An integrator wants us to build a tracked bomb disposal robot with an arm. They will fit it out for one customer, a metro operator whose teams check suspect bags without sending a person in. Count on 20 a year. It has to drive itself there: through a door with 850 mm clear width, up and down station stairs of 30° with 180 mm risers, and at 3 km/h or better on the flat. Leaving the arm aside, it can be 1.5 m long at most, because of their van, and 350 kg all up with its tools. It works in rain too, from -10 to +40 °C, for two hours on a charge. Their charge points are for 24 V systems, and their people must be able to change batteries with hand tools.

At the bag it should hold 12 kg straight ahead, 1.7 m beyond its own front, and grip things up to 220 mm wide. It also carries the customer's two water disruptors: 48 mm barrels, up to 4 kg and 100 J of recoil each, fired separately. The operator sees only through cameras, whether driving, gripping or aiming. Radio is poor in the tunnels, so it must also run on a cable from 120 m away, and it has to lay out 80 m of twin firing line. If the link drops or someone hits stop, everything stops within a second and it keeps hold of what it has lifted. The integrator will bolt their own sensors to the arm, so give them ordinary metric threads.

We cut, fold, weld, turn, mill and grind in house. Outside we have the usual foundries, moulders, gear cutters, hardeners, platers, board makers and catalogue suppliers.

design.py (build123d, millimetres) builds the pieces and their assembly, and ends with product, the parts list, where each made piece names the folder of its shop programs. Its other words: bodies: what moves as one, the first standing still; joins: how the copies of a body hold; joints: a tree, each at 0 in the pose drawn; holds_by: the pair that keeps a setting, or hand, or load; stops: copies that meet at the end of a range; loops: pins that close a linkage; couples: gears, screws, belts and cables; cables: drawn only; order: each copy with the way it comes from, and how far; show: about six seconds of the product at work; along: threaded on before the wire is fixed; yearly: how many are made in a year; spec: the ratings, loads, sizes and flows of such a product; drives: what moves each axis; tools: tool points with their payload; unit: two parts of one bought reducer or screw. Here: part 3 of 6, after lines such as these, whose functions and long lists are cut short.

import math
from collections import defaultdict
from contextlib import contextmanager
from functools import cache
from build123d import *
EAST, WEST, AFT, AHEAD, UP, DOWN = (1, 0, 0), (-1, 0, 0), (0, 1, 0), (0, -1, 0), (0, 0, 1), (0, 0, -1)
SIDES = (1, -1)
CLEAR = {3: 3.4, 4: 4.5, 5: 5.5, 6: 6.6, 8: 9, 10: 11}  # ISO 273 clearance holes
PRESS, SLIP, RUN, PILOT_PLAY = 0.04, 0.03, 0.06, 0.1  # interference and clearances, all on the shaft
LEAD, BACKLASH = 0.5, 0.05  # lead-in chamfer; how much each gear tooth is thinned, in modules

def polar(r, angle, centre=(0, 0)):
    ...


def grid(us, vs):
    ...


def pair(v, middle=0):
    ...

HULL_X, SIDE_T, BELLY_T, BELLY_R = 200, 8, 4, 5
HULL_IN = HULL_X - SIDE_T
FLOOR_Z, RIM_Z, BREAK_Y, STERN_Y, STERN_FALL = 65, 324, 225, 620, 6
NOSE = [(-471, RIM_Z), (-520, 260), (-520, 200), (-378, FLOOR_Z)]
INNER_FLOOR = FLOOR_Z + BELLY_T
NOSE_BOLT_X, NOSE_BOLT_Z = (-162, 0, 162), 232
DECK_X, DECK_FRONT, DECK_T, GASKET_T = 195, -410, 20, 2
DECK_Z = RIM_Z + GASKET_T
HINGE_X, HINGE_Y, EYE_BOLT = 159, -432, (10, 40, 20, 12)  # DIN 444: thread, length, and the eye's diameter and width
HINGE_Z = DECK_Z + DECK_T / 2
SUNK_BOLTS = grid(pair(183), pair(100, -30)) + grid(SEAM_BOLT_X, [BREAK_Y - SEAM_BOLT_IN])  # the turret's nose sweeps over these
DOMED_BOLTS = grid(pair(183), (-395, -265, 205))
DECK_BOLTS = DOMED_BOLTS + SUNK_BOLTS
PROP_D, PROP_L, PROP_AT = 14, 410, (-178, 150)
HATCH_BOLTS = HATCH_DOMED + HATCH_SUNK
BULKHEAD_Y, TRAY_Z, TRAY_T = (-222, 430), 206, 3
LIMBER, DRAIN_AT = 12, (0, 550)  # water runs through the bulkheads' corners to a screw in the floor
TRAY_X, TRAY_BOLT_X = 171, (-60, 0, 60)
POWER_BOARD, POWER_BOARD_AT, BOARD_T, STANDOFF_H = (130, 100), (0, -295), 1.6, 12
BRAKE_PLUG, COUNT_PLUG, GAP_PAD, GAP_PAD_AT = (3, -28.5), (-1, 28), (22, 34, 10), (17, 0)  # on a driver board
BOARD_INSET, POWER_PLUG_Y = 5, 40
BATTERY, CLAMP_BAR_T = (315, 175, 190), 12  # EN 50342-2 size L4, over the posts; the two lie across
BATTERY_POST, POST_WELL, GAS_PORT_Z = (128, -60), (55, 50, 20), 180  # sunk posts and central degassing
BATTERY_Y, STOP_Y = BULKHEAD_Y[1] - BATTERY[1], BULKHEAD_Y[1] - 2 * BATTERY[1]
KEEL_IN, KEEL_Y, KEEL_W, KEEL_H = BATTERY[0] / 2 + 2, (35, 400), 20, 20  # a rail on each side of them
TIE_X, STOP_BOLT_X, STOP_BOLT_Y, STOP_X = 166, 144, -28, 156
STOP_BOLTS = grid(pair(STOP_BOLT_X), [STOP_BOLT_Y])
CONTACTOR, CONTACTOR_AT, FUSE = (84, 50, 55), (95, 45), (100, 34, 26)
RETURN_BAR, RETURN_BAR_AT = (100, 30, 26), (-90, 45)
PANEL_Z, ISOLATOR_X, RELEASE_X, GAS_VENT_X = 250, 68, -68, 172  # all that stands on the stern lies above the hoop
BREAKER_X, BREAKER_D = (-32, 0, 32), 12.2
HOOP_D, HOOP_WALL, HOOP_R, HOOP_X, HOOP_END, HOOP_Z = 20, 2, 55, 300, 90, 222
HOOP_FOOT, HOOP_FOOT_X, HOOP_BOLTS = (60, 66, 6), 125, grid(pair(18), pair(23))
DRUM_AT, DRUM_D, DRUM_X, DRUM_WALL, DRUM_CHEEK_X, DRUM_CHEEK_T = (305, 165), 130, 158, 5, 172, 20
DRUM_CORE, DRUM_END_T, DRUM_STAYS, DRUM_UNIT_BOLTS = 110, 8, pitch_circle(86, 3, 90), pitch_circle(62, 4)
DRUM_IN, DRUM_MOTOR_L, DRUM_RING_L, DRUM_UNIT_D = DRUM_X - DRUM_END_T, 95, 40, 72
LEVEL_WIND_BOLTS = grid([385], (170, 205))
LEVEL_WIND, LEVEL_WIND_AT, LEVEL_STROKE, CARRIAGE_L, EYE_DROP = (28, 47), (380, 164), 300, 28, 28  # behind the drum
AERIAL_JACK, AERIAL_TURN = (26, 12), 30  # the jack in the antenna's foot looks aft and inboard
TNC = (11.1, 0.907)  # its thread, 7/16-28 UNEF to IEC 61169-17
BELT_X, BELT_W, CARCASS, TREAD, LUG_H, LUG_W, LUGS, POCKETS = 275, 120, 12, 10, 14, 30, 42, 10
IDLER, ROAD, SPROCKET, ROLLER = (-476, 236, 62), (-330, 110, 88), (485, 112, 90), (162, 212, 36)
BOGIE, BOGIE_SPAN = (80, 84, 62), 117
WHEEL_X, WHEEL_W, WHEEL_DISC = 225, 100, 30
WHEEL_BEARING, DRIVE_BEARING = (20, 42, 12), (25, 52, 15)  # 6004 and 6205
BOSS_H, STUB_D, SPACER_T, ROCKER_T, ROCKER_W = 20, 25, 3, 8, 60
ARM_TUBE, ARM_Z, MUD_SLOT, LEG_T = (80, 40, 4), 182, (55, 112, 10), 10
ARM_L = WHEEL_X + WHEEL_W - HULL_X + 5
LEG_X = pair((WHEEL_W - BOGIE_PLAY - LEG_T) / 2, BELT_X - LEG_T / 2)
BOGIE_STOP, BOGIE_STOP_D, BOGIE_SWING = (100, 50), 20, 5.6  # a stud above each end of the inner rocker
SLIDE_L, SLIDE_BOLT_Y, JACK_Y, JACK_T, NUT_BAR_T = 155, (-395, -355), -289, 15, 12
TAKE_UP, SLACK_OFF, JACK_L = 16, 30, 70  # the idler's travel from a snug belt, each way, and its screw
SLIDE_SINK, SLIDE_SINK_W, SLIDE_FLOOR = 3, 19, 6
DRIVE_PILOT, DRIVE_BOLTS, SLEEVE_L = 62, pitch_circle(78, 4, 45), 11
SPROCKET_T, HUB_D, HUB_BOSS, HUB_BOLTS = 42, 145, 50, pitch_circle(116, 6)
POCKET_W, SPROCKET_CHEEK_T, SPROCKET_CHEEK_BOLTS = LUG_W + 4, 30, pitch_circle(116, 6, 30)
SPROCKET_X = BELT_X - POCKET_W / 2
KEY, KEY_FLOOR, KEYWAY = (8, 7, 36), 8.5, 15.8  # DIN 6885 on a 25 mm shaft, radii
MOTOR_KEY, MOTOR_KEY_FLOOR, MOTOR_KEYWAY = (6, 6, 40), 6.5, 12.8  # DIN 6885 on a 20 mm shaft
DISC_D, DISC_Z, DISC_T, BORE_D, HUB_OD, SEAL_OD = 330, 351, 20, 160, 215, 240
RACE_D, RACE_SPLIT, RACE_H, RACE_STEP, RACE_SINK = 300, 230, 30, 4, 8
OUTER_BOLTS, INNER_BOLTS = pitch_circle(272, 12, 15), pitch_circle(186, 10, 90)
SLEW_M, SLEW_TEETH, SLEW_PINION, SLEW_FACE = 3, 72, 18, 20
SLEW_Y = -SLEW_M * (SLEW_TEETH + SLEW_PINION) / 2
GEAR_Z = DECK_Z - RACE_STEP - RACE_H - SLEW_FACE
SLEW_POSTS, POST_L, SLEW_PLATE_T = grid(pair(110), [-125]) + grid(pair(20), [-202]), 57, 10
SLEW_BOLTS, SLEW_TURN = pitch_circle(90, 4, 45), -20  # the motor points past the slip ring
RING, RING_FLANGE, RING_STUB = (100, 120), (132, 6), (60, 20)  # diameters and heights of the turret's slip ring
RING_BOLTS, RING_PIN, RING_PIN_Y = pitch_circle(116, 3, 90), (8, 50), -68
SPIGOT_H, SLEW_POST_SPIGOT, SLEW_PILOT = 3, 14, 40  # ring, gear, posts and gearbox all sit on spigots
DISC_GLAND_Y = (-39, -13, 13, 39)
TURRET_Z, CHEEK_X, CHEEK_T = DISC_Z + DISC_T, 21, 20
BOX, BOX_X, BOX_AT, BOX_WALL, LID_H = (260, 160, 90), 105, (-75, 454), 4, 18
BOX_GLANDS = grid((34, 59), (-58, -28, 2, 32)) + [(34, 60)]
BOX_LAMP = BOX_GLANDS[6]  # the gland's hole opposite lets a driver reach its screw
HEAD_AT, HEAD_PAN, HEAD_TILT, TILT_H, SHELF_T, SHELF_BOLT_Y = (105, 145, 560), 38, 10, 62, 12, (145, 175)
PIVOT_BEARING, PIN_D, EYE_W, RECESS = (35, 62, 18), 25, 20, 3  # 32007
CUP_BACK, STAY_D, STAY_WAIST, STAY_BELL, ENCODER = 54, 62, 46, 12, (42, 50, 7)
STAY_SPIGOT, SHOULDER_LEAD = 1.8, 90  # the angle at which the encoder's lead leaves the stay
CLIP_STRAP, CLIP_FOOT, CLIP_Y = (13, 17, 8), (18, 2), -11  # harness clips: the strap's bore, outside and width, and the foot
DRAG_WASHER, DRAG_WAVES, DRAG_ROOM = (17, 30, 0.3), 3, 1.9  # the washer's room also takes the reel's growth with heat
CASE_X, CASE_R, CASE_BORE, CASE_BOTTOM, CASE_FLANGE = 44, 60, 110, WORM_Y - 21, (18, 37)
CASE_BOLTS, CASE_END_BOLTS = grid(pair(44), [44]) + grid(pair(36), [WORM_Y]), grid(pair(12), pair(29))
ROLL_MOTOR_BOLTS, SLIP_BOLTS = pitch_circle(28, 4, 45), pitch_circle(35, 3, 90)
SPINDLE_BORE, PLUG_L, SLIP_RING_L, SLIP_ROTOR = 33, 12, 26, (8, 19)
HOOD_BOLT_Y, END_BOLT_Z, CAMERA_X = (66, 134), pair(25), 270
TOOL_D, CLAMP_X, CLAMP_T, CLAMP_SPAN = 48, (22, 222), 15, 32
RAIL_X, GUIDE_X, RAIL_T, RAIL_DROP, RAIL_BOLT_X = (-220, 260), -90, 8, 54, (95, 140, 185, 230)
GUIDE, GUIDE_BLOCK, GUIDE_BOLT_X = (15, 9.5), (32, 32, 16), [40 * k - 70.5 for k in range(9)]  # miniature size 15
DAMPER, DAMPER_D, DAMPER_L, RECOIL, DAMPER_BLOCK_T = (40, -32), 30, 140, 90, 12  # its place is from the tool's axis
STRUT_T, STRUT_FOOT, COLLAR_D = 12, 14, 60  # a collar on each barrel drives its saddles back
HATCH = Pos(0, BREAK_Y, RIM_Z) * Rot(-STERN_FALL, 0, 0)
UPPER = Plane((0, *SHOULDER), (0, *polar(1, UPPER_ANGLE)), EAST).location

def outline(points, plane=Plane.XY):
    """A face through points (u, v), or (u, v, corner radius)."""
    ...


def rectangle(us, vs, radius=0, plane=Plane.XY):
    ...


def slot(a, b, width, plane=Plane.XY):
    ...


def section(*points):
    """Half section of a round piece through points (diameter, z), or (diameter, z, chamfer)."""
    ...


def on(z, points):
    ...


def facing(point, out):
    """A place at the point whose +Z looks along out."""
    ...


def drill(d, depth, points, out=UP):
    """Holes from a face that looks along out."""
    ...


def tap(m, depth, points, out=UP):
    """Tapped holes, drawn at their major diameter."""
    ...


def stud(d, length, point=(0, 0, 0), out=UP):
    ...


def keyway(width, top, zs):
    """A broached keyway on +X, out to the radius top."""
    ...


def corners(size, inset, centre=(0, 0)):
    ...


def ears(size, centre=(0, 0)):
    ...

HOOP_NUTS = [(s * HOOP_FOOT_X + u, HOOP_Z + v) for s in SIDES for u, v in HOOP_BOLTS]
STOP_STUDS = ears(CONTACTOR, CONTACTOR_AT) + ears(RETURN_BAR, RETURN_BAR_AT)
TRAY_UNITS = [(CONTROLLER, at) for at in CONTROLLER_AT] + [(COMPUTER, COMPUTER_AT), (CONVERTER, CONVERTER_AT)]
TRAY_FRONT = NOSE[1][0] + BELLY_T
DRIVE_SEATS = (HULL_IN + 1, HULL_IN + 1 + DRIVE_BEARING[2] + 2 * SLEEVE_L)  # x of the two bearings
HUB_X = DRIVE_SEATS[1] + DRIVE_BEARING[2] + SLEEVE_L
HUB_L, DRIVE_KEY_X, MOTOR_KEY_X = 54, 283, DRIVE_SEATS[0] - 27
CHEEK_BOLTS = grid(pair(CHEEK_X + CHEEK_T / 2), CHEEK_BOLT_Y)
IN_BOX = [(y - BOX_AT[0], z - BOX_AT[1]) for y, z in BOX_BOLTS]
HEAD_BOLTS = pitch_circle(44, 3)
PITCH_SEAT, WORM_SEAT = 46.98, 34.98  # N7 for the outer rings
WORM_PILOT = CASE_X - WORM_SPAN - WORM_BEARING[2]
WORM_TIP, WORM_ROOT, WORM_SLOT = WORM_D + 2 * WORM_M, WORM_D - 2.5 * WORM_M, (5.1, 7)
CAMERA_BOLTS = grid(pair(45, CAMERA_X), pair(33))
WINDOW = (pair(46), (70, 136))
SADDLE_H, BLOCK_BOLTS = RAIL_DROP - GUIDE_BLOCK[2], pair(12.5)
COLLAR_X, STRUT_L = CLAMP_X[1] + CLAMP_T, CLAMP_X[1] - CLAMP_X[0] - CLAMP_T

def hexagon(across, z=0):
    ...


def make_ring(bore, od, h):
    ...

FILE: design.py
@cache
def make_eye_bolt():
    """DIN 444, about its eye; the shank points to -z."""
    m, length, eye, width = EYE_BOLT
    with BuildPart() as p:
        stud(m, length, out=DOWN)
        stud(eye, width, (-width / 2, 0, 0), EAST)
        drill(m + 0.1, width, [(width / 2, 0, 0)], EAST)
    return p.part


def race_split(size):
    return size[0] + 0.32 * (size[1] - size[0])


@cache
def make_inner_ring(size):
    return make_ring(size[0], race_split(size), size[2])


@cache
def make_outer_ring(size):
    """The outer ring with the balls and the seals, which lie a little below its faces."""
    (bore, od, w), split = size, race_split(size)
    land = od - 0.3 * (od - bore)
    with BuildPart() as p:
        revolve(section((split, 0.4), (land, 0.4), (land, 0), (od, 0, 0.3), (od, w, 0.3), (land, w), (land, w - 0.4),
                        (split, w - 0.4)), Axis.Z)
    return p.part


@cache
def make_harness_clip(height):
    """A cushioned strap, which opens, on a bonded foot. It holds the harness clear of the linkage and of the forearm's edges"""
    bore, od, w = CLIP_STRAP
    with BuildPart() as p:
        stud(*CLIP_FOOT)
        stud(w - 1, height)
        stud(od, w, (-w / 2, 0, height), EAST)
        drill(bore, w, [(w / 2, 0, height)], EAST)
    return p.part


@cache
def make_lip_seal(bore, od, w):
    with BuildPart() as p:
        revolve(section((od, 0), (od, w), (bore + 2, w), (bore, w / 2), (bore, 1), (bore + 3, 1), (bore + 5, w - 2),
                        (od - 4, w - 2), (od - 4, 0)), Axis.Z)
    return p.part


@cache
def make_key(width, height, length):
    with BuildPart() as p:
        extrude(slot(*grid([0], pair((length - width) / 2)), width - SLIP, Plane.YZ), height)
    return p.part


@cache
def make_gland():
    with BuildPart() as p:
        revolve(section((10, -8), (16, -8), (16, 0), (15.2, 0), (15.2, 5.5), (21.2, 5.5), (21.2, 19), (15.2, 25), (10, 25)), Axis.Z)
        extrude(hexagon(19), 3.5)
        drill(10, 33, [(0, 0, 25)])
    return p.part


SOCKET_PITCH = 18


@cache
def make_flanged_unit(size, plugs=3):
    """A finned case on a base plate with a hole at each corner, and keyed plugs at each end."""
    x, y, h = size[0] / 2, size[1] / 2, size[2]
    with BuildPart() as p:
        extrude(rectangle(pair(x), pair(y), 3), 4)
        extrude(rectangle(pair(x - 2), pair(y - 12), 4), h)
        with GridLocations(10, 1, int(size[0] // 10) - 2, 1):
            with Locations((0, 0, h)):
                Box(5, size[1], 10, mode=Mode.SUBTRACT)
        drill(CLEAR[4], 4, on(4, corners(size, 6)))
        for s in SIDES:
            for k in range(-(plugs // 2), plugs // 2 + 1):
                stud(14, 10, (k * SOCKET_PITCH, s * (y - 12), h / 2), (0, s, 0))
    return p.part


def socket(size, k, s):
    """Where a lead leaves the plug k, counted from the middle one, on the end s of a flanged unit."""
    return k * SOCKET_PITCH, s * (size[1] / 2 - 2), size[2] / 2


@cache
def make_eared_unit(size):
    """Contactor, fuse holder or return bar: two fixing ears and two M8 terminals."""
    x, y, h = size[0] / 2, size[1] / 2, size[2]
    with BuildPart() as p:
        extrude(rectangle(pair(x), pair(y), 6), 5)
        extrude(rectangle(pair(x - 15), pair(y), 6), h - 10)
        for u in pair(x - 26):
            stud(8, h, (u, 0, 0))
        drill(CLEAR[5], 5, on(5, ears(size)))
    return p.part


@cache
def make_battery():
    """Its tapered posts stand in wells along one side, and its cells' gas leaves by a port in each end of the lid."""
    (x, y, h), (wide, long, deep) = BATTERY, POST_WELL
    with BuildPart() as p:
        extrude(rectangle(pair(x / 2), pair(y / 2), 6), h)
        for s, d in zip(SIDES, (19.5, 17.9)):
            extrude(rectangle((s * (x / 2 - wide), s * x / 2), (-y / 2, long - y / 2), plane=Plane.XY.offset(h)), -deep, mode=Mode.SUBTRACT)
            with Locations((s * BATTERY_POST[0], BATTERY_POST[1], h - deep)):
                Cone(d / 2, d / 2 - 1, deep - 2, align=(Align.CENTER, Align.CENTER, Align.MIN))
            extrude(rectangle(pair(20, s * 65), pair(55), 6, Plane.XY.offset(h)), -16, mode=Mode.SUBTRACT)  # a folded handle's well
            stud(12, 114, (s * 65, -57, h - 7), AFT)
            drill(6, 4, [(s * x / 2, 0, GAS_PORT_Z)], (s, 0, 0))
    return p.part


@cache
def make_battery_pad():
    """Foam strip on a keel's inner face, squeezed by a third: it takes up the batteries' tolerance"""
    with BuildPart() as p:
        extrude(rectangle((STOP_Y + 10, KEEL_Y[1] - 10), (1, KEEL_H - 1), plane=Plane.YZ), 1.5, both=True)
    return p.part


@cache
def make_panel_switch(knob):
    """22 mm panel switch, with its M22 thread pointing in."""
    with BuildPart() as p:
        revolve(section((0, -45), (20, -45), (20, -14), (22, -14), (22, 0), (30, 0), (30, 8), (18, 8), (18, 18),
                        (knob, 18), (knob, 30, 5), (0, 30)), Axis.Z)
    return p.part


@cache
def make_gas_vent():
    """Membrane vent for a 22 mm panel hole, with a hose barb inside."""
    with BuildPart() as p:
        revolve(section((0, -30), (6, -30), (6, -14), (22, -14), (22, 0), (28, 0), (28, 9, 2), (0, 9)), Axis.Z)
        drill(3, 36, [(0, 0, -30)], DOWN)
    return p.part


@cache
def make_tube_plug():
    """Ribbed insert for the bogie arm's open end. Its ribs are drawn as one band"""
    w, h, wall = ARM_TUBE
    x, y = w / 2 - wall + 0.04, h / 2 - wall + 0.04
    with BuildPart() as p:
        extrude(rectangle(pair(w / 2), pair(h / 2), wall + 2), 4)
        chamfer(p.edges().group_by(Axis.Z)[-1], 1.5)
        extrude(rectangle(pair(x), pair(y), 2), -11)
        extrude(rectangle(pair(x - 2.5), pair(y - 2.5), 2), -11, mode=Mode.SUBTRACT)
    return p.part


@cache
def make_breaker():
    """Push-to-reset breaker behind a panel; its M12 neck goes through."""
    with BuildPart() as p:
        extrude(rectangle(pair(15), pair(7.5), 2), -36)
        revolve(section((0, 0), (12, 0), (12, 11), (7, 11), (7, 17, 1), (0, 17)), Axis.Z)
    return p.part


@cache
def make_breaker_boot():
    """Its nut, with a rubber cap over the button."""
    with BuildPart() as p:
        extrude(hexagon(16), 6)
        revolve(section((0, 0), (15, 0), (15, 8), (11, 16, 2), (0, 16)), Axis.Z)
        drill(12, 8, [(0, 0, 0)], DOWN)
        drill(8, 14, [(0, 0, 0)], DOWN)
    return p.part


@cache
def make_drum_shell(split, length):
    """The part of the drum's motor or slip ring that turns, screwed to a drum end at z = 0."""
    with BuildPart() as p:
        add(make_ring(split, DRUM_UNIT_D, length))
        tap(5, 12, on(0, DRUM_UNIT_BOLTS), DOWN)
    return p.part


@cache
def make_drum_stator():
    with BuildPart() as p:
        revolve(section((25 + SLIP, 2), (50, 2), (50, DRUM_MOTOR_L), (25 + SLIP, DRUM_MOTOR_L)), Axis.Z)
        keyway(KEY[0], KEYWAY, (0, DRUM_MOTOR_L))
    return p.part


@cache
def make_gap_pad():
    """Soft heat-conducting pad, drawn as squeezed."""
    with BuildPart() as p:
        extrude(rectangle(pair(GAP_PAD[0] / 2), pair(GAP_PAD[1] / 2)), GAP_PAD[2])
    return p.part


TERMINAL_STRIP, TERMINAL_STRIP_AT = (70, 14, 22), (55, BOX[1] / 2 - BOX_WALL - 7, 40)


@cache
def make_terminal_strip():
    with BuildPart() as p:
        extrude(rectangle(pair(TERMINAL_STRIP[0] / 2), pair(TERMINAL_STRIP[1] / 2)), TERMINAL_STRIP[2])
    return p.part


@cache
def make_antenna():
    with BuildPart() as p:
        revolve(section((0, -14), (10, -14), (10, 0), (36, 0), (36, 135, 2), (0, 135)), Axis.Z)
        stud(TNC[0], AERIAL_JACK[0], (0, 0, AERIAL_JACK[1]), AFT)
    return p.part


@cache
def make_antenna_plug():
    """Right-angle TNC plug, about the jack's end; the coax leaves it downward."""
    with BuildPart() as p:
        stud(15, 19, (0, -7, 0), AFT)
        stud(9, 24, (0, 7, 0), DOWN)
        tap(TNC[0], 7, [(0, -7, 0)], AHEAD)
    return p.part


LEVEL_WIND_TAPS = [(y - LEVEL_WIND_AT[0], z - LEVEL_WIND_AT[1]) for y, z in LEVEL_WIND_BOLTS]
LEVEL_WIND_PLUG = (-140, LEVEL_WIND[0], LEVEL_WIND[1] / 2)


@cache
def make_level_wind():
    """Closed linear axis between the drum's cheeks, with its motor inside and its carriage's way underneath."""
    w, h = LEVEL_WIND
    with BuildPart() as p:
        extrude(rectangle((0, w), (0, h), 2, Plane.YZ), DRUM_CHEEK_X, both=True)
        extrude(rectangle(pair((LEVEL_STROKE + CARRIAGE_L) / 2), pair(5, w / 2)), 8, mode=Mode.SUBTRACT)
        stud(12, 10, LEVEL_WIND_PLUG, AFT)
        for s in SIDES:
            tap(5, 12, [(s * DRUM_CHEEK_X, *q) for q in LEVEL_WIND_TAPS], (s, 0, 0))
    return p.part


@cache
def make_level_carriage():
    """With the ceramic eye through which the tether runs."""
    half, middle = CARRIAGE_L / 2, LEVEL_WIND[0] / 2
    with BuildPart() as p:
        extrude(rectangle(pair(half), pair(4.95, middle), plane=Plane.XY.offset(-1)), 8.9)
        extrude(rectangle(pair(half), pair(middle, middle), 3, Plane.XY.offset(-0.1)), -6)
        extrude(outline([(-half, -6), (-half, -EYE_DROP - half, 10), (half, -EYE_DROP - half, 10), (half, -6)], Plane.XZ.offset(-middle)), 5, both=True)
        drill(10, 10, [(0, middle + 5, -EYE_DROP)], AFT)
        fillet([edge for edge in p.edges().filter_by(GeomType.CIRCLE) if abs(edge.radius - 5) < 0.01], 4)
    return p.part


BEVEL_Z, TRACK_MOTOR_Y = -105, (42, 156, 190)  # from the gearbox's face and axis

@cache
def make_track_gearbox():
    with BuildPart() as p:
        extrude(rectangle(pair(40), pair(40), 6), -14)
        stud(78, 70, out=DOWN)
        extrude(rectangle(pair(40), (-40, TRACK_MOTOR_Y[0]), 6, Plane.XY.offset(BEVEL_Z)), 40, both=True)
        drill(36, 54, [(0, 0, 0)])
        tap(6, 14, on(0, DRIVE_BOLTS))
    return p.part


@cache
def make_track_output():
    with BuildPart() as p:
        revolve(section((20, -54), (36, -54), (36, -2), (20, -2)), Axis.Z)
        keyway(MOTOR_KEY[0], MOTOR_KEYWAY, (-54, -2))
    return p.part


@cache
def make_motor(d, length):
    with BuildPart() as p:
        revolve(section((0, 0), (d, 0, 1), (d, 8), (d - 2, 8), (d - 2, length - 8), (d, length - 8), (d, length, 1),
                        (0, length)), Axis.Z)
    return p.part


@cache
def make_tail(d, length):
    """Brake and encoder on a motor's tail, with the drive's angled plug on +X."""
    with BuildPart() as p:
        add(make_motor(d, length))
        extrude(rectangle((0, d / 2 + 14), pair(8), 2, Plane.XY.offset(2)), 20)
    return p.part


@cache
def make_port():
    """Sealed panel socket, M16 x 1.5, with its cap on."""
    with BuildPart() as p:
        revolve(section((0, -12), (16, -12), (16, 0), (22, 0), (22, 4), (18, 4), (18, 9), (23, 9), (23, 26, 2), (0, 26)), Axis.Z)
    return p.part


@cache
def make_breather():
    """Membrane vent, M16 x 1.5: the hull breathes, and no water gets in."""
    with BuildPart() as p:
        revolve(section((0, -10), (16, -10), (16, 0), (20, 0), (20, 9, 2), (0, 9)), Axis.Z)
        extrude(hexagon(21), 4)
    return p.part


@cache
def make_outer_race():
    with BuildPart() as p:
        revolve(section((RACE_SPLIT, 0), (RACE_D, 0, 1), (RACE_D, RACE_H, 1), (SEAL_OD - RUN, RACE_H),
                        (SEAL_OD - RUN, RACE_H + SPIGOT_H, LEAD), (RACE_SPLIT, RACE_H + SPIGOT_H)), Axis.Z)
        drill(CLEAR[8], RACE_H, on(RACE_H, OUTER_BOLTS))
        drill(14, RACE_SINK, on(0, OUTER_BOLTS), DOWN)
    return p.part


@cache
def make_inner_race():
    with BuildPart() as p:
        revolve(section((BORE_D, 0, 1), (RACE_SPLIT, 0), (RACE_SPLIT, RACE_H), (BORE_D, RACE_H, 1)), Axis.Z)
        drill(CLEAR[8], RACE_H, on(RACE_H, INNER_BOLTS))
    return p.part


RING_FORK_Z = -RING[1] - 10


@cache
def make_ring_housing():
    """The part of the turret's slip ring that turns; its leads leave the flange's face, one under each gland."""
    (d, h), (flange, t) = RING, RING_FLANGE
    with BuildPart() as p:
        revolve(section((0, 0), (flange, 0), (flange, -t), (d, -t), (d, -h, 1), (RING_STUB[0], -h), (RING_STUB[0], -30), (70, -30), (70, -20), (0, -20)),
                Axis.Z)
        drill(CLEAR[5], t, on(0, RING_BOLTS))
    return p.part


@cache
def make_ring_core():
    """The part that stands. It hangs in its own bearings, and its fork only keeps it from turning."""
    (d, h), end = RING_STUB, RING_PIN_Y - 8
    with BuildPart() as p:
        revolve(section((0, -20), (70, -20), (70, -30), (d, -30), (d, -RING[1] - h, 1), (0, -RING[1] - h)), Axis.Z)
        extrude(rectangle(pair(10), (end, 0), 2, Plane.XY.offset(RING_FORK_Z)), 3)
        extrude(slot((0, RING_PIN_Y + 4), (0, end), RING_PIN[0] + PILOT_PLAY, Plane.XY.offset(RING_FORK_Z)), 3, mode=Mode.SUBTRACT)
    return p.part


RELEASE_BOSS = (-45, 10, -14)  # where the Bowden cable enters that opens the slew gearbox's clutch


@cache
def make_slew_gearbox():
    with BuildPart() as p:
        extrude(rectangle(pair(45), pair(45), 8), -70)
        stud(62, 90, (40, -45, -36), AFT)
        stud(SLEW_PILOT - SLIP, 6)
        stud(12, 14, RELEASE_BOSS, WEST)
        drill(20, 46, [(0, 0, 6)])
        tap(6, 14, on(0, SLEW_BOLTS))
    return p.part


@cache
def make_keyed_shaft(d, zs, key, key_zs):
    """A gearmotor's output shaft, with its key on +X."""
    with BuildPart() as p:
        revolve(section((0, zs[0]), (d, zs[0]), (d, key_zs[0] - 3), (d - SLIP, key_zs[0] - 3), (d - SLIP, zs[1], LEAD), (0, zs[1])), Axis.Z)
        extrude(rectangle((0, key[1]), pair(key[0] / 2), plane=Plane.XY.offset(key_zs[0])), key_zs[1] - key_zs[0])
    return p.part


PINION_SEAT = GEAR_Z - 2 - (DECK_Z - POST_L - SLEW_PLATE_T)
SLEW_SHAFT_END = PINION_SEAT + SLEW_FACE - 0.3


@cache
def make_slew_output():
    """With a shoulder, a key and a tapped centre (DIN 332 D)"""
    with BuildPart() as p:
        revolve(section((0, -40), (20, -40), (20, 7), (25, 7), (25, PINION_SEAT), (20 - SLIP, PINION_SEAT),
                        (20 - SLIP, SLEW_SHAFT_END, LEAD), (0, SLEW_SHAFT_END)), Axis.Z)
        extrude(rectangle((7, 12.5), pair((MOTOR_KEY[0] - SLIP) / 2), plane=Plane.XY.offset(PINION_SEAT + 1)), SLEW_FACE - 2)
        tap(6, 16, [(0, 0, SLEW_SHAFT_END)])
    return p.part


JACK_MOTOR, JACK_MOTOR_L = (120, -58), 125


@cache
def make_jack_case():
    """Ball screw actuator: rear eye, gear case and tube, along X."""
    with BuildPart() as p:
        extrude(slot((0, 0), (20, 0), 42), EYE_W / 2 - 0.1, both=True)
        stud(38, 55, (25, 0, 0), EAST)
        extrude(slot((0, 0), (JACK_MOTOR[1], 0), 58, Plane.YZ.offset(JACK_MOTOR[0])), -42)
        stud(54, 240, (JACK_MOTOR[0], 0, 0), EAST)
        drill(30.1, 280, [(360, 0, 0)], EAST)
        drill(PIN_D, EYE_W, [(0, 0, EYE_W / 2)])
    return p.part


@cache
def make_jack_rod():
    """About its eye."""
    with BuildPart() as p:
        extrude(slot((0, 0), (-40, 0), 28), EYE_W / 2 - 0.1, both=True)
        stud(42, EYE_W - 0.2, (0, 0, 0.1 - EYE_W / 2))
        stud(30, 285, (-46, 0, 0), WEST)
        drill(PIN_D, EYE_W, [(0, 0, EYE_W / 2)])
    return p.part


WORM_OUT = WORM_SLOT[1] - WORM_PILOT + 0.5  # the worm's slotted end reaches into the gearbox's flange


@cache
def make_pitch_gearbox():
    """42 mm planetary head on a flange, with a pilot that holds the worm's rear bearing."""
    with BuildPart() as p:
        extrude(rectangle(*map(pair, CASE_FLANGE), 6), 6)
        stud(WORM_SEAT - RUN, WORM_PILOT, out=DOWN)
        stud(42, 56, (0, 0, 6))
        drill(27, WORM_PILOT + WORM_OUT, [(0, 0, WORM_OUT)])
        drill(12, 20, [(0, 0, 20)])
        drill(CLEAR[4], 6, on(6, CASE_END_BOLTS))
    return p.part


@cache
def make_pitch_output():
    with BuildPart() as p:
        stud(12, 20 - WORM_OUT, (0, 0, WORM_OUT))
        extrude(rectangle(pair(5.4), pair(2.5), plane=Plane.XY.offset(WORM_OUT)), -WORM_SLOT[1])
    return p.part


@cache
def make_roll_gearbox():
    with BuildPart() as p:
        revolve(section((0, -44), (36, -44), (36, 0), (17.95, 0), (17.95, 4), (0, 4)), Axis.Z)
        drill(10, 19, [(0, 0, 4)])
        drill(20, 4, [(0, 0, -15)])
        tap(3, 8, on(0, ROLL_MOTOR_BOLTS))
    return p.part


@cache
def make_roll_output():
    """With the planet carrier that keeps it in its gearbox."""
    with BuildPart() as p:
        add(make_keyed_shaft(10, (-15, 31), (3, 6.2), (17, 30)))
        stud(20, 4, (0, 0, -15), DOWN)
    return p.part


@cache
def make_grip_motor():
    """32 mm gearmotor with a clamping flange and the screw's thrust bearing."""
    with BuildPart() as p:
        revolve(section((0, -112), (30, -112), (30, -45), (32, -45), (32, 0), (37.8, 0), (37.8, 3), (12, 3), (12, -15),
                        (0, -15)), Axis.Z)
    return p.part


@cache
def make_grip_nut():
    with BuildPart() as p:
        revolve(section((12, -31), (24, -31, 1), (24, 0), (18, 0), (18, 14, 1), (12, 14)), Axis.Z)
    return p.part


@cache
def make_slip_stator():
    with BuildPart() as p:
        revolve(section((0, 0), (44, 0), (44, 3), (22, 3), (22, SLIP_RING_L), (8, SLIP_RING_L), (8, 14), (0, 14)), Axis.Z)
        drill(CLEAR[3], 3, on(3, SLIP_BOLTS))
    return p.part


LOCK_NUT_H = 11


@cache
def make_lock_nut():
    """KMK 9, M45 x 1.5. The insert and grub screw that lock it on the thread aren't drawn"""
    with BuildPart() as p:
        revolve(section((45, 0), (52, 0), (65, 3), (65, LOCK_NUT_H), (45, LOCK_NUT_H)), Axis.Z)
        with PolarLocations(32.5, 4):
            Box(5, 6, 2 * LOCK_NUT_H, mode=Mode.SUBTRACT)
    return p.part


DRAG_H = DRAG_ROOM + 0.2  # its crests press into the reel


@cache
def make_drag_washer():
    """Wave washer between the reel and its cap"""
    (bore, od, t), step = DRAG_WASHER, 30
    sections = [rectangle((bore / 2, od / 2), pair(t / 2, (DRAG_H - (DRAG_H - t) * math.cos(math.radians(phase))) / 2),
                          plane=Plane.XZ.rotated((0, 0, phase / DRAG_WAVES))) for phase in range(90, 450 + step, step)]
    with BuildPart() as wave:
        loft(sections)
    with BuildPart() as p:
        with PolarLocations(0, DRAG_WAVES):
            add(wave.part)
    return p.part


LID_BOLTS, BOX_SEAL = corners(BOX, 8), 1


@cache
def make_driver_box():
    """Die-cast enclosure, drilled for its screws, lamp and glands."""
    (w, h), deep = (BOX[0] / 2, BOX[1] / 2), BOX[2] - LID_H - BOX_SEAL
    with BuildPart() as p:
        extrude(rectangle(pair(w), pair(h), 8), deep)
        extrude(rectangle(pair(w - BOX_WALL), pair(h - BOX_WALL), 4, Plane.XY.offset(BOX_WALL)), deep, mode=Mode.SUBTRACT)
        for at in on(deep - 16, LID_BOLTS):
            stud(11, 16, at)
        tap(5, 14, on(deep, LID_BOLTS))
        drill(CLEAR[6], BOX_WALL, on(BOX_WALL, IN_BOX))
        drill(16, BOX_WALL, [(w, v, z) for z, v in BOX_GLANDS], EAST)
        drill(CLEAR[8], BOX_WALL, [(-w, BOX_LAMP[1], BOX_LAMP[0])], WEST)
        drill(6, BOX_WALL, [(-w, BOX_LAMP[1] - 12, BOX_LAMP[0])], WEST)
    return p.part


@cache
def make_driver_box_seal():
    w, h = BOX[0] / 2, BOX[1] / 2
    with BuildPart() as p:
        extrude(rectangle(pair(w), pair(h), 8), BOX_SEAL)
        extrude(rectangle(pair(w - BOX_WALL), pair(h - BOX_WALL), 4), BOX_SEAL, mode=Mode.SUBTRACT)
    return p.part


@cache
def make_driver_box_lid():
    w, h = BOX[0] / 2, BOX[1] / 2
    with BuildPart() as p:
        extrude(rectangle(pair(w), pair(h), 8), LID_H)
        fillet(p.edges().group_by(Axis.Z)[-1], 2)
        extrude(rectangle(pair(w - 15), pair(h - BOX_WALL), 4), LID_H - BOX_WALL, mode=Mode.SUBTRACT)
        drill(CLEAR[5], LID_H, on(LID_H, LID_BOLTS))
        drill(9, 6, on(LID_H, LID_BOLTS))
    return p.part


@cache
def make_lamp():
    """Spotlight with an M8 hole in its tail."""
    with BuildPart() as p:
        revolve(section((0, 0), (44, 0, 5), (44, 54), (64, 66), (64, 85, 2), (44, 85), (44, 80), (0, 80)), Axis.Z)
        tap(8, 16, [(0, 0, 0)], DOWN)
    return p.part


@cache
def make_head_base():
    with BuildPart() as p:
        revolve(section((0, 0), (64, 0), (64, 22, 3), (20, 22), (20, 8), (0, 8)), Axis.Z)
        tap(5, 12, on(0, HEAD_BOLTS), DOWN)
    return p.part


@cache
def make_head_neck():
    """The part that pans, with the tilt motor's barrel."""
    with BuildPart() as p:
        revolve(section((0, 8), (20, 8), (20, 22), (44, 22), (44, 32), (30, 44), (0, 44)), Axis.Z)
        stud(44, 44, (0, -22, TILT_H), AFT)
        stud(20, 66, (0, -33, TILT_H), AFT)
    return p.part


CRADLE_H, HEAD_CAMERA_BOLTS = 68, grid([-32], pair(12))


@cache
def make_head_cradle():
    """The part that tilts, about its axis; the lamp hangs under its nose."""
    with BuildPart() as p:
        for y in (-22.5, 31.5):
            extrude(outline([(-19, -19, 17), (19, -19, 17), (14, CRADLE_H), (-40, CRADLE_H), (-19, 24, 10)],
                            Plane.XZ.offset(-y)), 9)
        extrude(rectangle((-40, 14), pair(31.5), plane=Plane.XY.offset(CRADLE_H)), -6)
        drill(20, 66, [(0, 33, 0)], AFT)
        for s in SIDES:
            drill(28, 2, [(0, s * 31.5, 0)], (0, s, 0))  # the ring round the axle's end
        drill(CLEAR[5], 6, on(CRADLE_H, HEAD_CAMERA_BOLTS))
    return p.part


HEAD_LAMP_BOLTS = grid([26], pair(10))


@cache
def make_head_camera():
    """Zoom camera in a weather hood, with two plugs at its rear."""
    with BuildPart() as p:
        extrude(rectangle(pair(32), (0, 64), 8, Plane.YZ.offset(-92)), 195)
        drill(48, 10, [(103, 0, 32)], EAST)
        for z in (18, 46):
            stud(20, 32, (-92, 0, z), WEST)
        tap(5, 12, on(0, HEAD_CAMERA_BOLTS + HEAD_LAMP_BOLTS), DOWN)
    return p.part


@cache
def make_head_lamp():
    with BuildPart() as p:
        extrude(rectangle((20, 90), pair(16), 3), -4)
        extrude(rectangle((40, 84), pair(6)), -14)
        stud(38, 66, (36, 0, -30), EAST)
        stud(42, 14, (88, 0, -30), EAST)
        drill(CLEAR[5], 4, on(0, HEAD_LAMP_BOLTS))
        drill(30, 3, [(102, 0, -30)], EAST)
    return p.part


@cache
def make_wrist_camera():
    with BuildPart() as p:
        extrude(rectangle(pair(52), pair(39), 3), 3)
        extrude(rectangle(pair(52), pair(27), 3), 76)
        stud(50, 16, (52, 0, 48), EAST)
        drill(CLEAR[4], 3, on(3, [(x - CAMERA_X, z) for x, z in CAMERA_BOLTS]))
    return p.part


@cache
def make_window():
    with BuildPart() as p:
        extrude(rectangle(pair(WINDOW[0][1] + 7), (WINDOW[1][0] - 7, WINDOW[1][1] + 7), 8), 3)
    return p.part


@cache
def make_near_tool():
    """Outline only of the bought water disruptor, with its mouth and the spanner holes in breech and nozzle."""
    with BuildPart() as p:
        revolve(section((0, -82), (16, -82), (16, -92), (30, -92), (30, -78), (66, -78, 6), (66, 14), (70, 14), (70, 21), (TOOL_D, 21),
                        (TOOL_D, COLLAR_X), (COLLAR_D, COLLAR_X), (72, 252), (72, 306), (70, 306), (70, 309), (72, 309), (72, 312), (24, 376), (0, 376)), Axis.Z)
        drill(16, 20, [(0, 0, 376)])
        for d, r, z in ((7, 33, -60), (5, 24, 350)):
            for angle in range(0, 360, 60):
                drill(d, 4, [(*polar(r, angle), z)], (*polar(1, angle), 0))
    return p.part


SIGHT_BOLTS, FAR_PLUG = grid((70, 200), [0]), (-130, -30, -13)


@cache
def make_far_tool():
    """Outline only of the bought long tool, along X, with its lever and the rail for its sight."""
    with BuildPart() as p:
        stud(TOOL_D, 600, (-290, 0, 0), EAST)
        stud(COLLAR_D, 14, (COLLAR_X, 0, 0), EAST)
        stud(20, 110, (295, -12, 0), EAST)
        extrude(outline([(-130, -42, 3), (10, -42, 3), (10, 30, 6), (-130, 30, 6)]), 22, both=True)
        extrude(outline([(-285, -14), (-320, 4, 6), (-312, 42, 10), (-270, 20)]), 16, both=True)
        extrude(rectangle((58, 212), (0, 32)), 10, both=True)
        tap(5, 12, [(x, 32, 0) for x, _ in SIGHT_BOLTS], AFT)
        drill(16, 10, [FAR_PLUG], WEST)
        extrude(slot((-28, 6), (-120, -56), 14, Plane.XZ.offset(-30)), -5)
        stud(10, 10, (-28, 30, 6), AFT)
        with Locations(*[facing((x, 0, 0), EAST) for x in (-170, -200, -230)]):
            add(make_ring(TOOL_D - 4, TOOL_D + 1, 6), mode=Mode.SUBTRACT)
        for angle in (-35, -70):
            drill(8, 2, [(-264, *polar(TOOL_D / 2, angle))], (0, *polar(1, angle)))
        drill(14, 20, [(405, -12, 0)], EAST)
    return p.part


@cache
def make_sight():
    with BuildPart() as p:
        extrude(rectangle((62, 208), pair(10)), 5)
        extrude(rectangle(pair(26), (5, 48), 3, Plane.YZ.offset(80)), 160)
        drill(CLEAR[5], 5, on(5, SIGHT_BOLTS))
        drill(10, 43, on(48, SIGHT_BOLTS))
        drill(30, 4, [(240, 0, 27)], EAST)
    return p.part


DAMPER_FLOOR, PISTON = 21, (22, 8)


@cache
def make_damper():
    top, bore = DAMPER_FLOOR + PISTON[1] + RECOIL, PISTON[0] + 0.1
    with BuildPart() as p:
        revolve(section((0, 0), (DAMPER_D, 0, 1), (DAMPER_D, DAMPER_L, 2), (12.1, DAMPER_L), (12.1, top), (bore, top),
                        (bore, DAMPER_FLOOR), (0, DAMPER_FLOOR)), Axis.Z)
        tap(8, 16, [(0, 0, 0)], DOWN)
    return p.part


@cache
def make_damper_rod():
    """Drawn right out, its piston against the gland; z is from the damper's foot."""
    (d, t), low, end = PISTON, DAMPER_FLOOR + RECOIL, DAMPER_L + RECOIL
    with BuildPart() as p:
        revolve(section((0, low), (d, low), (d, low + t), (12, low + t), (12, end, LEAD), (0, end)), Axis.Z)
        tap(6, 14, [(0, 0, end)])
    return p.part


def guide_section(play, plane):
    """The waisted section of a linear guide's rail."""
    w, h = GUIDE[0] / 2 + play, GUIDE[1] + play
    half = [(w, 0), (w, 4.5), (w - 1.5, 6), (w, 7.5), (w, h)]
    return outline(half + [(-u, v) for u, v in half[::-1]], plane)


@cache
def make_guide_rail():
    with BuildPart() as p:
        extrude(guide_section(0, Plane.YZ.offset(GUIDE_X)), RAIL_X[1] - GUIDE_X)
        drill(CLEAR[3], GUIDE[1], on(GUIDE[1], grid(GUIDE_BOLT_X, [0])))
        drill(6, 4.5, on(GUIDE[1], grid(GUIDE_BOLT_X, [0])))
    return p.part


@cache
def make_guide_block():
    length, w, h = GUIDE_BLOCK
    with BuildPart() as p:
        extrude(rectangle(pair(w / 2), (3, h), plane=Plane.YZ), length / 2, both=True)
        extrude(guide_section(0.03, Plane.YZ), length, both=True, mode=Mode.SUBTRACT)
        tap(3, 4, on(h, grid([0], BLOCK_BOLTS)))
    return p.part


# ---- Where each copy sits, on which body, and when it goes in
places, bodies, joins, order = defaultdict(list), defaultdict(list, hull=[]), [], []
benches, HERE = [order], Location()


def way_of(frame, local=UP):
    return [round(v, 6) for v in (frame * Pos(*local)).position - frame.position]


def record(piece, body, at):
    places[piece].append(at)
    bodies[body].append(f"{piece}-{len(places[piece])}")
    return bodies[body][-1]


def put(piece, body, *ats, way=None, travel=120, **how):
    """Copies come in along their own Z unless a way or path is given; those from one side share a step."""
    names, steps = [record(piece, body, at) for at in ats], {}
    for name, at in zip(names, ats):
        steps.setdefault(tuple(way or way_of(at)), []).append(name)
    for source, batch in steps.items():
        benches[-1].append({"put": batch, **(how if {"path", "in_place"} & set(how) else {"from": source, "travel": travel, **how})})
    return names if len(names) > 1 else names[0]


def unit(*parts, way=None, travel=120, **how):
    """The parts (piece, body, place) of one bought unit go in together."""
    names = [record(*part) for part in parts]
    benches[-1].append({"put": names, **(how or {"from": way or way_of(parts[0][2]), "travel": travel})})
    return names


def bearing(name, inner_body, outer_body, at, **how):
    return unit((f"{name} inner", inner_body, at), (f"{name} outer", outer_body, at), **how)


def fasten(kind, m, length, body, frame, points, out=UP, **how):
    """Every screw is set with threadlocker, which also seals a thread that goes through."""
    return put(f"{kind} screw M{m}x{length}", body, *[frame * facing(q, out) for q in points], **{"travel": length + 5, **how})


def spotlight(body, at, **how):
    return unit(("Spotlight", body, at), ("Spotlight lens", body, at * Pos(0, 0, 83)), **how)[0]


def capped(body, at, axle=False):
    """An end cap with its screw."""
    put("Axle cap" if axle else "Pin cap", body, at, travel=20)
    fasten("Flat", *((8, 20) if axle else (6, 16)), body, at, [(0, 0, 7 if axle else 5)])


def join(kind, a, *others):
    joins.extend([a, b, kind] for b in others)


@contextmanager
def bench(name, way=UP, travel=200, **how):
    """What is built aside, and then goes in as one."""
    benches.append([])
    yield
    steps = benches.pop()
    order.append({"group": name, "steps": steps})
    benches[-1].append({"put": [f"@{name}"], **(how or {"from": way, "travel": travel})})


def across(s, x, y=0, z=0):
    """On the side s of the hull, Z outward and Y up."""
    return Plane((s * x, y, z), (0, s, 0), (s, 0, 0)).location


def upright(s, x, t):
    """For a plate drawn in (y, z), t thick, whose inner face is x from the middle."""
    return Plane.YZ.offset(x if s > 0 else -x - t).location


def beside(s, z, x=0, y=0):
    """In a link: on its side s, Z outward."""
    return Pos(x, y, z) if s > 0 else Pos(x, y, -z) * Rot(180, 0, 0)


def ahead(x):
    """In a link: Z forward, Y up, X toward the near side."""
    return Plane((x, 0, 0), DOWN, EAST).location


def level(y):
    """In a link: Z up, Y toward the near side."""
    return Plane((0, y, 0), EAST, AFT).location


def meshed(line, turned, teeth, pinion_teeth):
    """How far a pinion stands turned, if it lies at the angle line from its wheel."""
    return line + 180 + (line - turned) * teeth / pinion_teeth + 180 / pinion_teeth


HANDS = {1: "left", -1: "right"}
FLUSH_LID = GASKET_T + DECK_T

# The hull is welded and painted as one.
belly = put("Belly", "hull", HERE)
join("press", belly, *put("Clinch nut M6", "hull", *[facing((x, STERN_Y - BELLY_T, z), AHEAD) for x, z in HOOP_NUTS], travel=20))
for y in BULKHEAD_Y:
    join("weld", belly, put("Bulkhead", "hull", Plane.XZ.offset(-y - SIDE_T).location, way=UP, travel=300))
join("weld", belly, *put("Keel", "hull", Pos(0, 0, INNER_FLOOR + KEEL_H) * Rot(0, 180, 0), Pos(0, 0, INNER_FLOOR), way=UP, travel=300))
bosses, arms, legs = {}, {}, {}
for s in SIDES:
    out = (s, 0, 0)
    side = put("Hull side", "hull", upright(s, HULL_IN, SIDE_T), way=out)
    join("weld", side, belly, "Bulkhead-1")
    join("weld", put("Stern side", "hull", upright(s, HULL_IN, SIDE_T), way=out), side, belly, "Bulkhead-2")
    bosses[s] = [put("Axle boss", "hull", across(s, HULL_X, *wheel[:2])) for wheel in (ROAD, ROLLER)]
    lug = put("Jack lug", "hull", Plane((s * HULL_X, JACK_Y, IDLER[1]), (0, 0, s), AFT).location, way=out)
    arms[s] = put("Bogie arm", "hull", across(s, HULL_X, BOGIE[0], ARM_Z + ARM_TUBE[1] / 2), travel=150)
    stops = put("Bogie stop", "hull", *[across(s, HULL_X, y, BOGIE[1] + BOGIE_STOP[1]) for y in pair(BOGIE_STOP[0], BOGIE[0])])
    nuts = put("Nut bar", "hull", upright(s, HULL_IN - NUT_BAR_T, NUT_BAR_T), way=(-s, 0, 0))
    join("weld", side, *bosses[s], lug, arms[s], *stops, nuts)
    legs[s] = put("Bogie leg", "hull", *[across(s, x, *BOGIE[:2]) for x in LEG_X], way=DOWN)
    join("weld", arms[s], *legs[s])
join("weld", put("Deck rim", "hull", Pos(0, 0, RIM_Z - SIDE_T)), "Hull side-1", "Hull side-2", belly)
HINGE_LUG_X = HINGE_X - EYE_BOLT[3] / 2 - JACK_T  # the lugs are tacked with the deck in place as their jig
join("weld", "Deck rim-1", *put("Jack lug", "hull", *[upright(s, HINGE_LUG_X, JACK_T) * Pos(HINGE_Y, RIM_Z) for s in SIDES], way=UP))
join("weld", put("Hatch rim", "hull", HATCH * Pos(0, 0, -SIDE_T)), "Stern side-1", "Stern side-2", belly, "Deck rim-1")

# Track drives and running gear
wheels = []


def wheel(piece, body, carrier, s, y, z):
    at = across(s, WHEEL_X, y, z)
    with bench(body, (s, 0, 0), 120):
        name = put(piece, body, at)
        join("press", name, bearing("Wheel bearing", carrier, body, at, way=(-s, 0, 0))[1])
        put("Wheel tube", carrier, at * Pos(0, 0, WHEEL_BEARING[2]))
        join("press", name, bearing("Wheel bearing", carrier, body, at * Pos(0, 0, WHEEL_W - WHEEL_BEARING[2]))[1])
    wheels.append((body, carrier, name, (s * BELT_X, y, z)))


for s, hand in HANDS.items():
    out, inward, drive, bogie = (s, 0, 0), (-s, 0, 0), f"{hand} sprocket", f"{hand} bogie"
    axis = lambda x: across(s, x, *SPROCKET[:2])
    with bench(f"{hand} final drive", out):
        housing = put("Drive housing", "hull", axis(HULL_X))
        bearing("Drive bearing", drive, "hull", axis(DRIVE_SEATS[0]), way=inward)
        put("Drive shaft", drive, axis(0), way=inward, travel=160)
        put("Key 6x6x40", drive, axis(MOTOR_KEY_X) * Pos(MOTOR_KEY_FLOOR, 0, 0), way=(0, s, 0), travel=60)
        for k in range(2):
            put("Drive sleeve", drive, axis(DRIVE_SEATS[0] + DRIVE_BEARING[2] + k * SLEEVE_L))
        bearing("Drive bearing", drive, "hull", axis(DRIVE_SEATS[1]))
        put("Drive sleeve", drive, axis(HUB_X - SLEEVE_L))
        join("press", housing, put("Drive seal", "hull", axis(HUB_X - SLEEVE_L + 1)))
    face, head = axis(HULL_IN), axis(HULL_IN + BEVEL_Z) * Rot(-90, 0, 0)
    unit(("Track gearbox", "hull", face), ("Track gearbox output", drive, face),
         ("Track motor", "hull", head * Pos(0, 0, TRACK_MOTOR_Y[0])),
         ("Track brake and encoder", "hull", head * Pos(0, 0, TRACK_MOTOR_Y[1]) * Rot(0, 0, 270)), path=[(-s * 56, 0, 0), (0, 0, 300)])
    fasten("Cap", 6, 30, "hull", axis(HULL_X), on(10, DRIVE_BOLTS))
    put("Key 8x7x36", drive, axis(DRIVE_KEY_X) * Pos(KEY_FLOOR, 0, 0), way=(0, s, 0), travel=40)
    with bench(f"{hand} sprocket", out):
        put("Sprocket", drive, axis(SPROCKET_X))
        put("Sprocket hub", drive, axis(HUB_X))
        fasten("Button", 6, 25, drive, axis(SPROCKET_X + SPROCKET_T), on(6, HUB_BOLTS))
        put("Sprocket cheek", drive, axis(SPROCKET_X) * beside(-1, 0))
        fasten("Cap", 6, 50, drive, axis(SPROCKET_X), on(-SPROCKET_CHEEK_T, SPROCKET_CHEEK_BOLTS), DOWN)
    capped(drive, axis(HUB_X + HUB_L), axle=True)

    with bench(f"{hand} tensioner", out, 120):
        slide = put("Tension slide", "hull", Plane((s * HULL_X, *IDLER[:2]), AFT, out).location)
        join("press", slide, put("Idler axle", "hull", across(s, HULL_X + BOSS_H, *IDLER[:2])))
        fasten("Flat", 10, 20, "hull", HERE, [(s * HULL_X, *IDLER[:2])], inward)
    fasten("Button", 10, 40, "hull", HERE, [(s * (HULL_X + BOSS_H - SLIDE_SINK), y, IDLER[1]) for y in SLIDE_BOLT_Y], out)
    jack = (s * (HULL_X + 12), JACK_Y + JACK_T, IDLER[1])
    put("Jack nut", "hull", Plane(jack, UP, AFT).location, travel=20)
    put(f"Hex screw M10x{JACK_L}", "hull", Plane((jack[0], IDLER[0] + SLIDE_L + JACK_L, IDLER[1]), UP, AFT).location, travel=JACK_L + 5)
    for boss, (y, z, _) in zip(bosses[s], (ROAD, ROLLER)):
        join("press", boss, put("Stub axle", "hull", across(s, HULL_X + BOSS_H, y, z)))
    fasten("Cap", 10, 25, "hull", HERE, [(s * HULL_IN, *ROAD[:2])], inward, path=[(-s * 60, 0, 0), (0, 0, 300)])
    for piece, body, (y, z, _) in (("Bogie wheel", "idler", IDLER), ("Road wheel", "road wheel", ROAD), ("Top roller", "roller", ROLLER)):
        wheel(piece, f"{hand} {body}", "hull", s, y, z)
        capped("hull", across(s, WHEEL_X + WHEEL_W, y, z), axle=True)

    pivot = lambda x, dy=0: across(s, x, BOGIE[0] + dy, BOGIE[1])
    inner, outer = WHEEL_X - SPACER_T, WHEEL_X + WHEEL_W + SPACER_T
    join("press", arms[s], put("Tube plug", "hull", across(s, HULL_X + ARM_L, BOGIE[0], ARM_Z + ARM_TUBE[1] / 2), travel=20))
    for leg, x in zip(legs[s], LEG_X):
        join("press", leg, put("Bogie bush", "hull", pivot(x), travel=30))
    rocker = put("Rocker", bogie, pivot(inner - ROCKER_T), way=DOWN)
    put("Wheel spacer", bogie, pivot(inner), way=DOWN)
    join("press", rocker, *put("Bogie axle", bogie, *[pivot(inner, dy) for dy in (0, *pair(BOGIE_SPAN))], travel=150))
    put("Wheel spacer", bogie, *[pivot(inner, dy) for dy in pair(BOGIE_SPAN)])
    for end, dy in zip(("front", "rear"), pair(BOGIE_SPAN)):
        wheel("Bogie wheel", f"{hand} {end} wheel", bogie, s, BOGIE[0] + dy, BOGIE[1])
    put("Wheel spacer", bogie, *[pivot(outer - SPACER_T, dy) for dy in (0, *pair(BOGIE_SPAN))])
    put("Rocker", bogie, pivot(outer))
    for dy in (0, *pair(BOGIE_SPAN)):
        capped(bogie, pivot(outer + ROCKER_T, dy), axle=True)
    # The endless belt is worked on from the side with the idler slid back. It runs round, but is drawn standing
    put("Track belt", "hull", Plane.YZ.offset(s * BELT_X).location, in_place="wound")

# Batteries and electrics
put("Sealing washer", "hull", facing((*DRAIN_AT, FLOOR_Z), DOWN), travel=20)
fasten("Button", 6, 12, "hull", HERE, [(*DRAIN_AT, FLOOR_Z - 1)], DOWN)
PROP = facing((PROP_AT[0], BULKHEAD_Y[0] + SIDE_T, PROP_AT[1]), AFT)
with bench("deck prop", path=[(0, 12, 0), (40, 0, 0), (0, 0, 130), (0, -170, 0), (0, 0, 100)]):
    join("glue", put("Deck prop", "hull", PROP), put("Prop stud", "hull", PROP * Pos(0, 0, 16), way=AHEAD, travel=25))
STOP = Pos(0, STOP_Y, INNER_FLOOR + KEEL_H)
STOP_FACE = STOP * Plane.XZ.offset(TRAY_T).location
with bench("battery stop", travel=300):
    angle = put("Battery stop", "hull", STOP)
    studs = [STOP_FACE * Pos(*q, -TRAY_T) for q in STOP_STUDS]
    join("press", angle, *put("Clinch stud", "hull", *studs, way=AFT))  # their flush heads aren't drawn
    put("Contactor", "hull", STOP_FACE * Pos(*CONTACTOR_AT))
    put("Return bar", "hull", STOP_FACE * Pos(*RETURN_BAR_AT))
    put("Nut M5", "hull", *[at * Pos(0, 0, TRAY_T + 5) for at in studs])
fasten("Button", 8, 16, "hull", STOP, on(TRAY_T, STOP_BOLTS))
for k, s in enumerate((-1, 1), 1):
    join("glue", f"Keel-{k}", put("Battery pad", "hull", Pos(s * (KEEL_IN - 1.5), 0, INNER_FLOOR), way=(-s, 0, 0), travel=20))
# The posts lie away from the clamp bar. The front battery slides aft on its slack return lead, and is unbolted under the hatch.
FRONT_BATTERY = Pos(0, BATTERY_Y - BATTERY[1] / 2, INNER_FLOOR)
REAR_BATTERY = Pos(0, BATTERY_Y + BATTERY[1] / 2, INNER_FLOOR) * Rot(0, 0, 180)
put("Battery", "hull", FRONT_BATTERY, path=[(0, BATTERY[1], 0), (0, 0, 300)])
put("Battery", "hull", REAR_BATTERY, travel=300)
ON_CLAMP_BAR = Pos(0, BATTERY_Y, INNER_FLOOR + BATTERY[2] + CLAMP_BAR_T)
put("Battery clamp", "hull", ON_CLAMP_BAR * Pos(0, 0, -CLAMP_BAR_T), path=[(0, 0, 15), (0, 30, 0), (0, 0, 200)])
fasten("Cap", 8, 200, "hull", ON_CLAMP_BAR, on(0, grid(pair(TIE_X), [0])))
put("Main fuse", "hull", ON_CLAMP_BAR, path=[(0, 0, 3), (0, 20, 0), (0, 0, 200)])
fasten("Cap", 5, 12, "hull", ON_CLAMP_BAR, on(5, ears(FUSE)))
TRAY_TOP = TRAY_Z + TRAY_T
with bench("tray", path=[(0, 4, 3), (0, 131, 9), (0, 0, 200)]):
    tray = put("Tray", "hull", HERE)
    join("press", tray, *put("Clinch nut M6", "hull", *[facing((x, TRAY_FRONT + TRAY_T, NOSE_BOLT_Z), AFT) for x in NOSE_BOLT_X]),
         *put("Clinch nut M4", "hull", *[facing((*q, TRAY_Z), DOWN) for size, at in TRAY_UNITS for q in corners(size, 6, at)]))
    posts = corners(POWER_BOARD, BOARD_INSET, POWER_BOARD_AT)
    join("press", tray, *put("Standoff", "hull", *[Pos(*q, TRAY_Z) for q in posts], way=DOWN))
    put("Power board", "hull", Pos(*POWER_BOARD_AT, TRAY_Z + STANDOFF_H))
    fasten("Button", 3, 6, "hull", HERE, on(TRAY_Z + STANDOFF_H + BOARD_T, posts))
    for piece, (size, at) in zip(("Track controller", "Track controller", "Computer and radio", "Converter"), TRAY_UNITS):
        put(piece, "hull", Pos(*at, TRAY_TOP))
        fasten("Cap", 4, 10, "hull", HERE, on(TRAY_TOP + 4, corners(size, 6, at)))
fasten("Button", 6, 12, "hull", HERE, [(x, NOSE[1][0], NOSE_BOLT_Z) for x in NOSE_BOLT_X], AHEAD)
fasten("Cap", 4, 12, "hull", HERE, on(TRAY_TOP, grid(TRAY_BOLT_X, [BULKHEAD_Y[0] + SIDE_T / 2])))
for piece, x in (("Isolator", ISOLATOR_X), ("Slew release", RELEASE_X), ("Battery vent", GAS_VENT_X)):
    put(piece, "hull", facing((x, STERN_Y, PANEL_Z), AFT))
    put("Switch nut", "hull", facing((x, STERN_Y - BELLY_T, PANEL_Z), AHEAD), path=[(0, -45, 0), (-x / 8, 0, 0), (0, 0, 150)])
for piece, x in zip(("Arm breaker", "Standing breaker", "Stop breaker"), BREAKER_X):
    put(piece, "hull", facing((x, STERN_Y - BELLY_T, PANEL_Z), AFT), path=[(0, -55, 0), (0, 0, 150)])
    put("Breaker boot", "hull", facing((x, STERN_Y, PANEL_Z), AFT), travel=20)

with bench("hoop", AFT):
    hoop = put("Hoop", "hull", Pos(0, STERN_Y + HOOP_FOOT[2] + HOOP_D / 2, HOOP_Z))
    feet = [Plane((s * HOOP_FOOT_X, STERN_Y, HOOP_Z), WEST, AFT).location for s in SIDES]
    join("weld", hoop, *put("Hoop foot", "hull", *feet, way=AHEAD))
for at in feet:
    fasten("Button", 6, 16, "hull", at, on(HOOP_FOOT[2], HOOP_BOLTS))


def stayed(name, body, at, half):
    """A stay with the joint's encoder bonded into its far bell; it comes in from the near side."""
    with bench(name.lower(), EAST):
        tube, seated = put(name, body, at), at * Pos(0, 0, half - ENCODER[2] - 1)
        join("glue", tube, unit(("Ring encoder stator", body, seated), ("Ring encoder rotor", "upper arm", seated))[0])
    return tube


# The deck, with the slewing ring and its drive
put("Deck gasket", "hull", Pos(0, 0, RIM_Z))
put("Gasket stop", "hull", *[Pos(*q, RIM_Z) for q in DECK_BOLTS], travel=10)
SLEW_PLATE_Z = DECK_Z - POST_L - SLEW_PLATE_T
SLEW = Pos(0, SLEW_Y, SLEW_PLATE_Z)
SLEW_CASE = SLEW * Rot(0, 0, SLEW_TURN)
SLEW_TAIL = SLEW_CASE * Plane((40, 45, -36), (-1, 0, -1), AFT).location
with bench("deck", travel=250):
    deck = put("Deck", "hull", Pos(0, 0, DECK_Z))
    put("Eye bolt", "hull", *[Plane((x, HINGE_Y, HINGE_Z), EAST, AHEAD).location for x in pair(HINGE_X)], travel=25)
    join("press", deck, put("Turret seal", "hull", Pos(0, 0, DECK_Z + 7)))
    unit(("Slewing ring outer", "hull", Pos(0, 0, DECK_Z - RACE_H)),
         ("Slewing ring inner", "turret", Pos(0, 0, GEAR_Z + SLEW_FACE)), way=DOWN)
    fasten("Cap", 8, 35, "hull", HERE, on(DECK_Z - RACE_H + RACE_SINK, OUTER_BOLTS), DOWN)
    put("Turret hub", "turret", Pos(0, 0, DECK_Z - RACE_STEP))
    with bench("turret"):
        put("Turret disc", "turret", Pos(0, 0, DISC_Z))
        put("Gland", "turret", *[Pos(0, y, TURRET_Z) for y in DISC_GLAND_Y], travel=15)
        with bench("far cheek"):
            cheek_plate = put("Far cheek", "turret", Plane.YZ.offset(-CHEEK_X).location)
            join("glue", cheek_plate, stayed("Shoulder stay", "turret", UPPER * beside(-1, 0) * Rot(0, 0, SHOULDER_LEAD), CHEEK_X))
        with bench("near cheek", EAST):
            put("Near cheek", "turret", Plane.YZ.offset(CHEEK_X).location)
            put("Camera shelf", "turret", Pos(0, 0, HEAD_AT[2] - SHELF_T), way=EAST)
            fasten("Flat", 6, 35, "turret", HERE, [(CHEEK_X, y, HEAD_AT[2] - SHELF_T / 2) for y in SHELF_BOLT_Y], WEST)
        fasten("Flat", 8, 35, "turret", HERE, on(DISC_Z, CHEEK_BOLTS), DOWN)
    put("Turret gear", "turret", Pos(0, 0, GEAR_Z), way=DOWN)
    fasten("Cap", 8, 90, "turret", HERE, on(TURRET_Z - 8.5, INNER_BOLTS), travel=400)
    unit(("Turret slip ring housing", "turret", Pos(0, 0, DISC_Z)), ("Turret slip ring core", "hull", Pos(0, 0, DISC_Z)), way=DOWN, travel=150)
    fasten("Cap", 5, 16, "turret", HERE, on(DISC_Z - RING_FLANGE[1], RING_BOLTS), DOWN, travel=160)
    put("Slew post", "hull", *[Pos(*q, DECK_Z - POST_L) for q in SLEW_POSTS], way=DOWN)
    with bench("slew drive", path=[(0, 0, -4), (0, -24, 0), (0, 0, -200)]):
        plate = put("Slew plate", "hull", Pos(0, 0, SLEW_PLATE_Z))
        join("press", plate, put("Torque pin", "hull", Pos(0, RING_PIN_Y, SLEW_PLATE_Z + SLEW_PLATE_T - RING_PIN[1]), way=DOWN))
        unit(("Slew gearbox", "hull", SLEW_CASE), ("Slew output", "slew pinion", SLEW), ("Slew motor", "hull", SLEW_TAIL),
             ("Slew brake and encoder", "hull", SLEW_TAIL * Pos(0, 0, 110)), ("Slew output encoder", "hull", SLEW * beside(-1, 70)), way=DOWN)
        fasten("Flat", 6, 20, "hull", SLEW_CASE, on(SLEW_PLATE_T, SLEW_BOLTS))
        put("Turret pinion", "slew pinion", SLEW * Pos(0, 0, PINION_SEAT))
        capped("slew pinion", SLEW * Pos(0, 0, PINION_SEAT + SLEW_FACE))
    fasten("Cap", 8, 80, "hull", HERE, on(SLEW_PLATE_Z, SLEW_POSTS), DOWN)
# For service the handle on the stern opens the slew clutch, so that the stowed arm is pushed abeam by hand, with or without
# power, and locks it there again. A hoist, slung through the cheeks' windows, then swings the unscrewed deck up about these
# two screws, and the prop holds it at 38 degrees. It is drawn as fixed
for s in SIDES:
    fasten("Cap", 10, 25, "hull", HERE, [(s * (HINGE_X + EYE_BOLT[3] / 2), HINGE_Y, HINGE_Z)], (s, 0, 0))
fasten("Button", 8, 30, "hull", HERE, on(RIM_Z + FLUSH_LID, DOMED_BOLTS))
fasten("Flat", 8, 30, "hull", HERE, on(RIM_Z + FLUSH_LID, SUNK_BOLTS))

# The hatch, with the tether drum and the antenna
put("Hatch gasket", "hull", HATCH)
put("Gasket stop", "hull", *[HATCH * Pos(*q) for q in HATCH_BOLTS], travel=10)
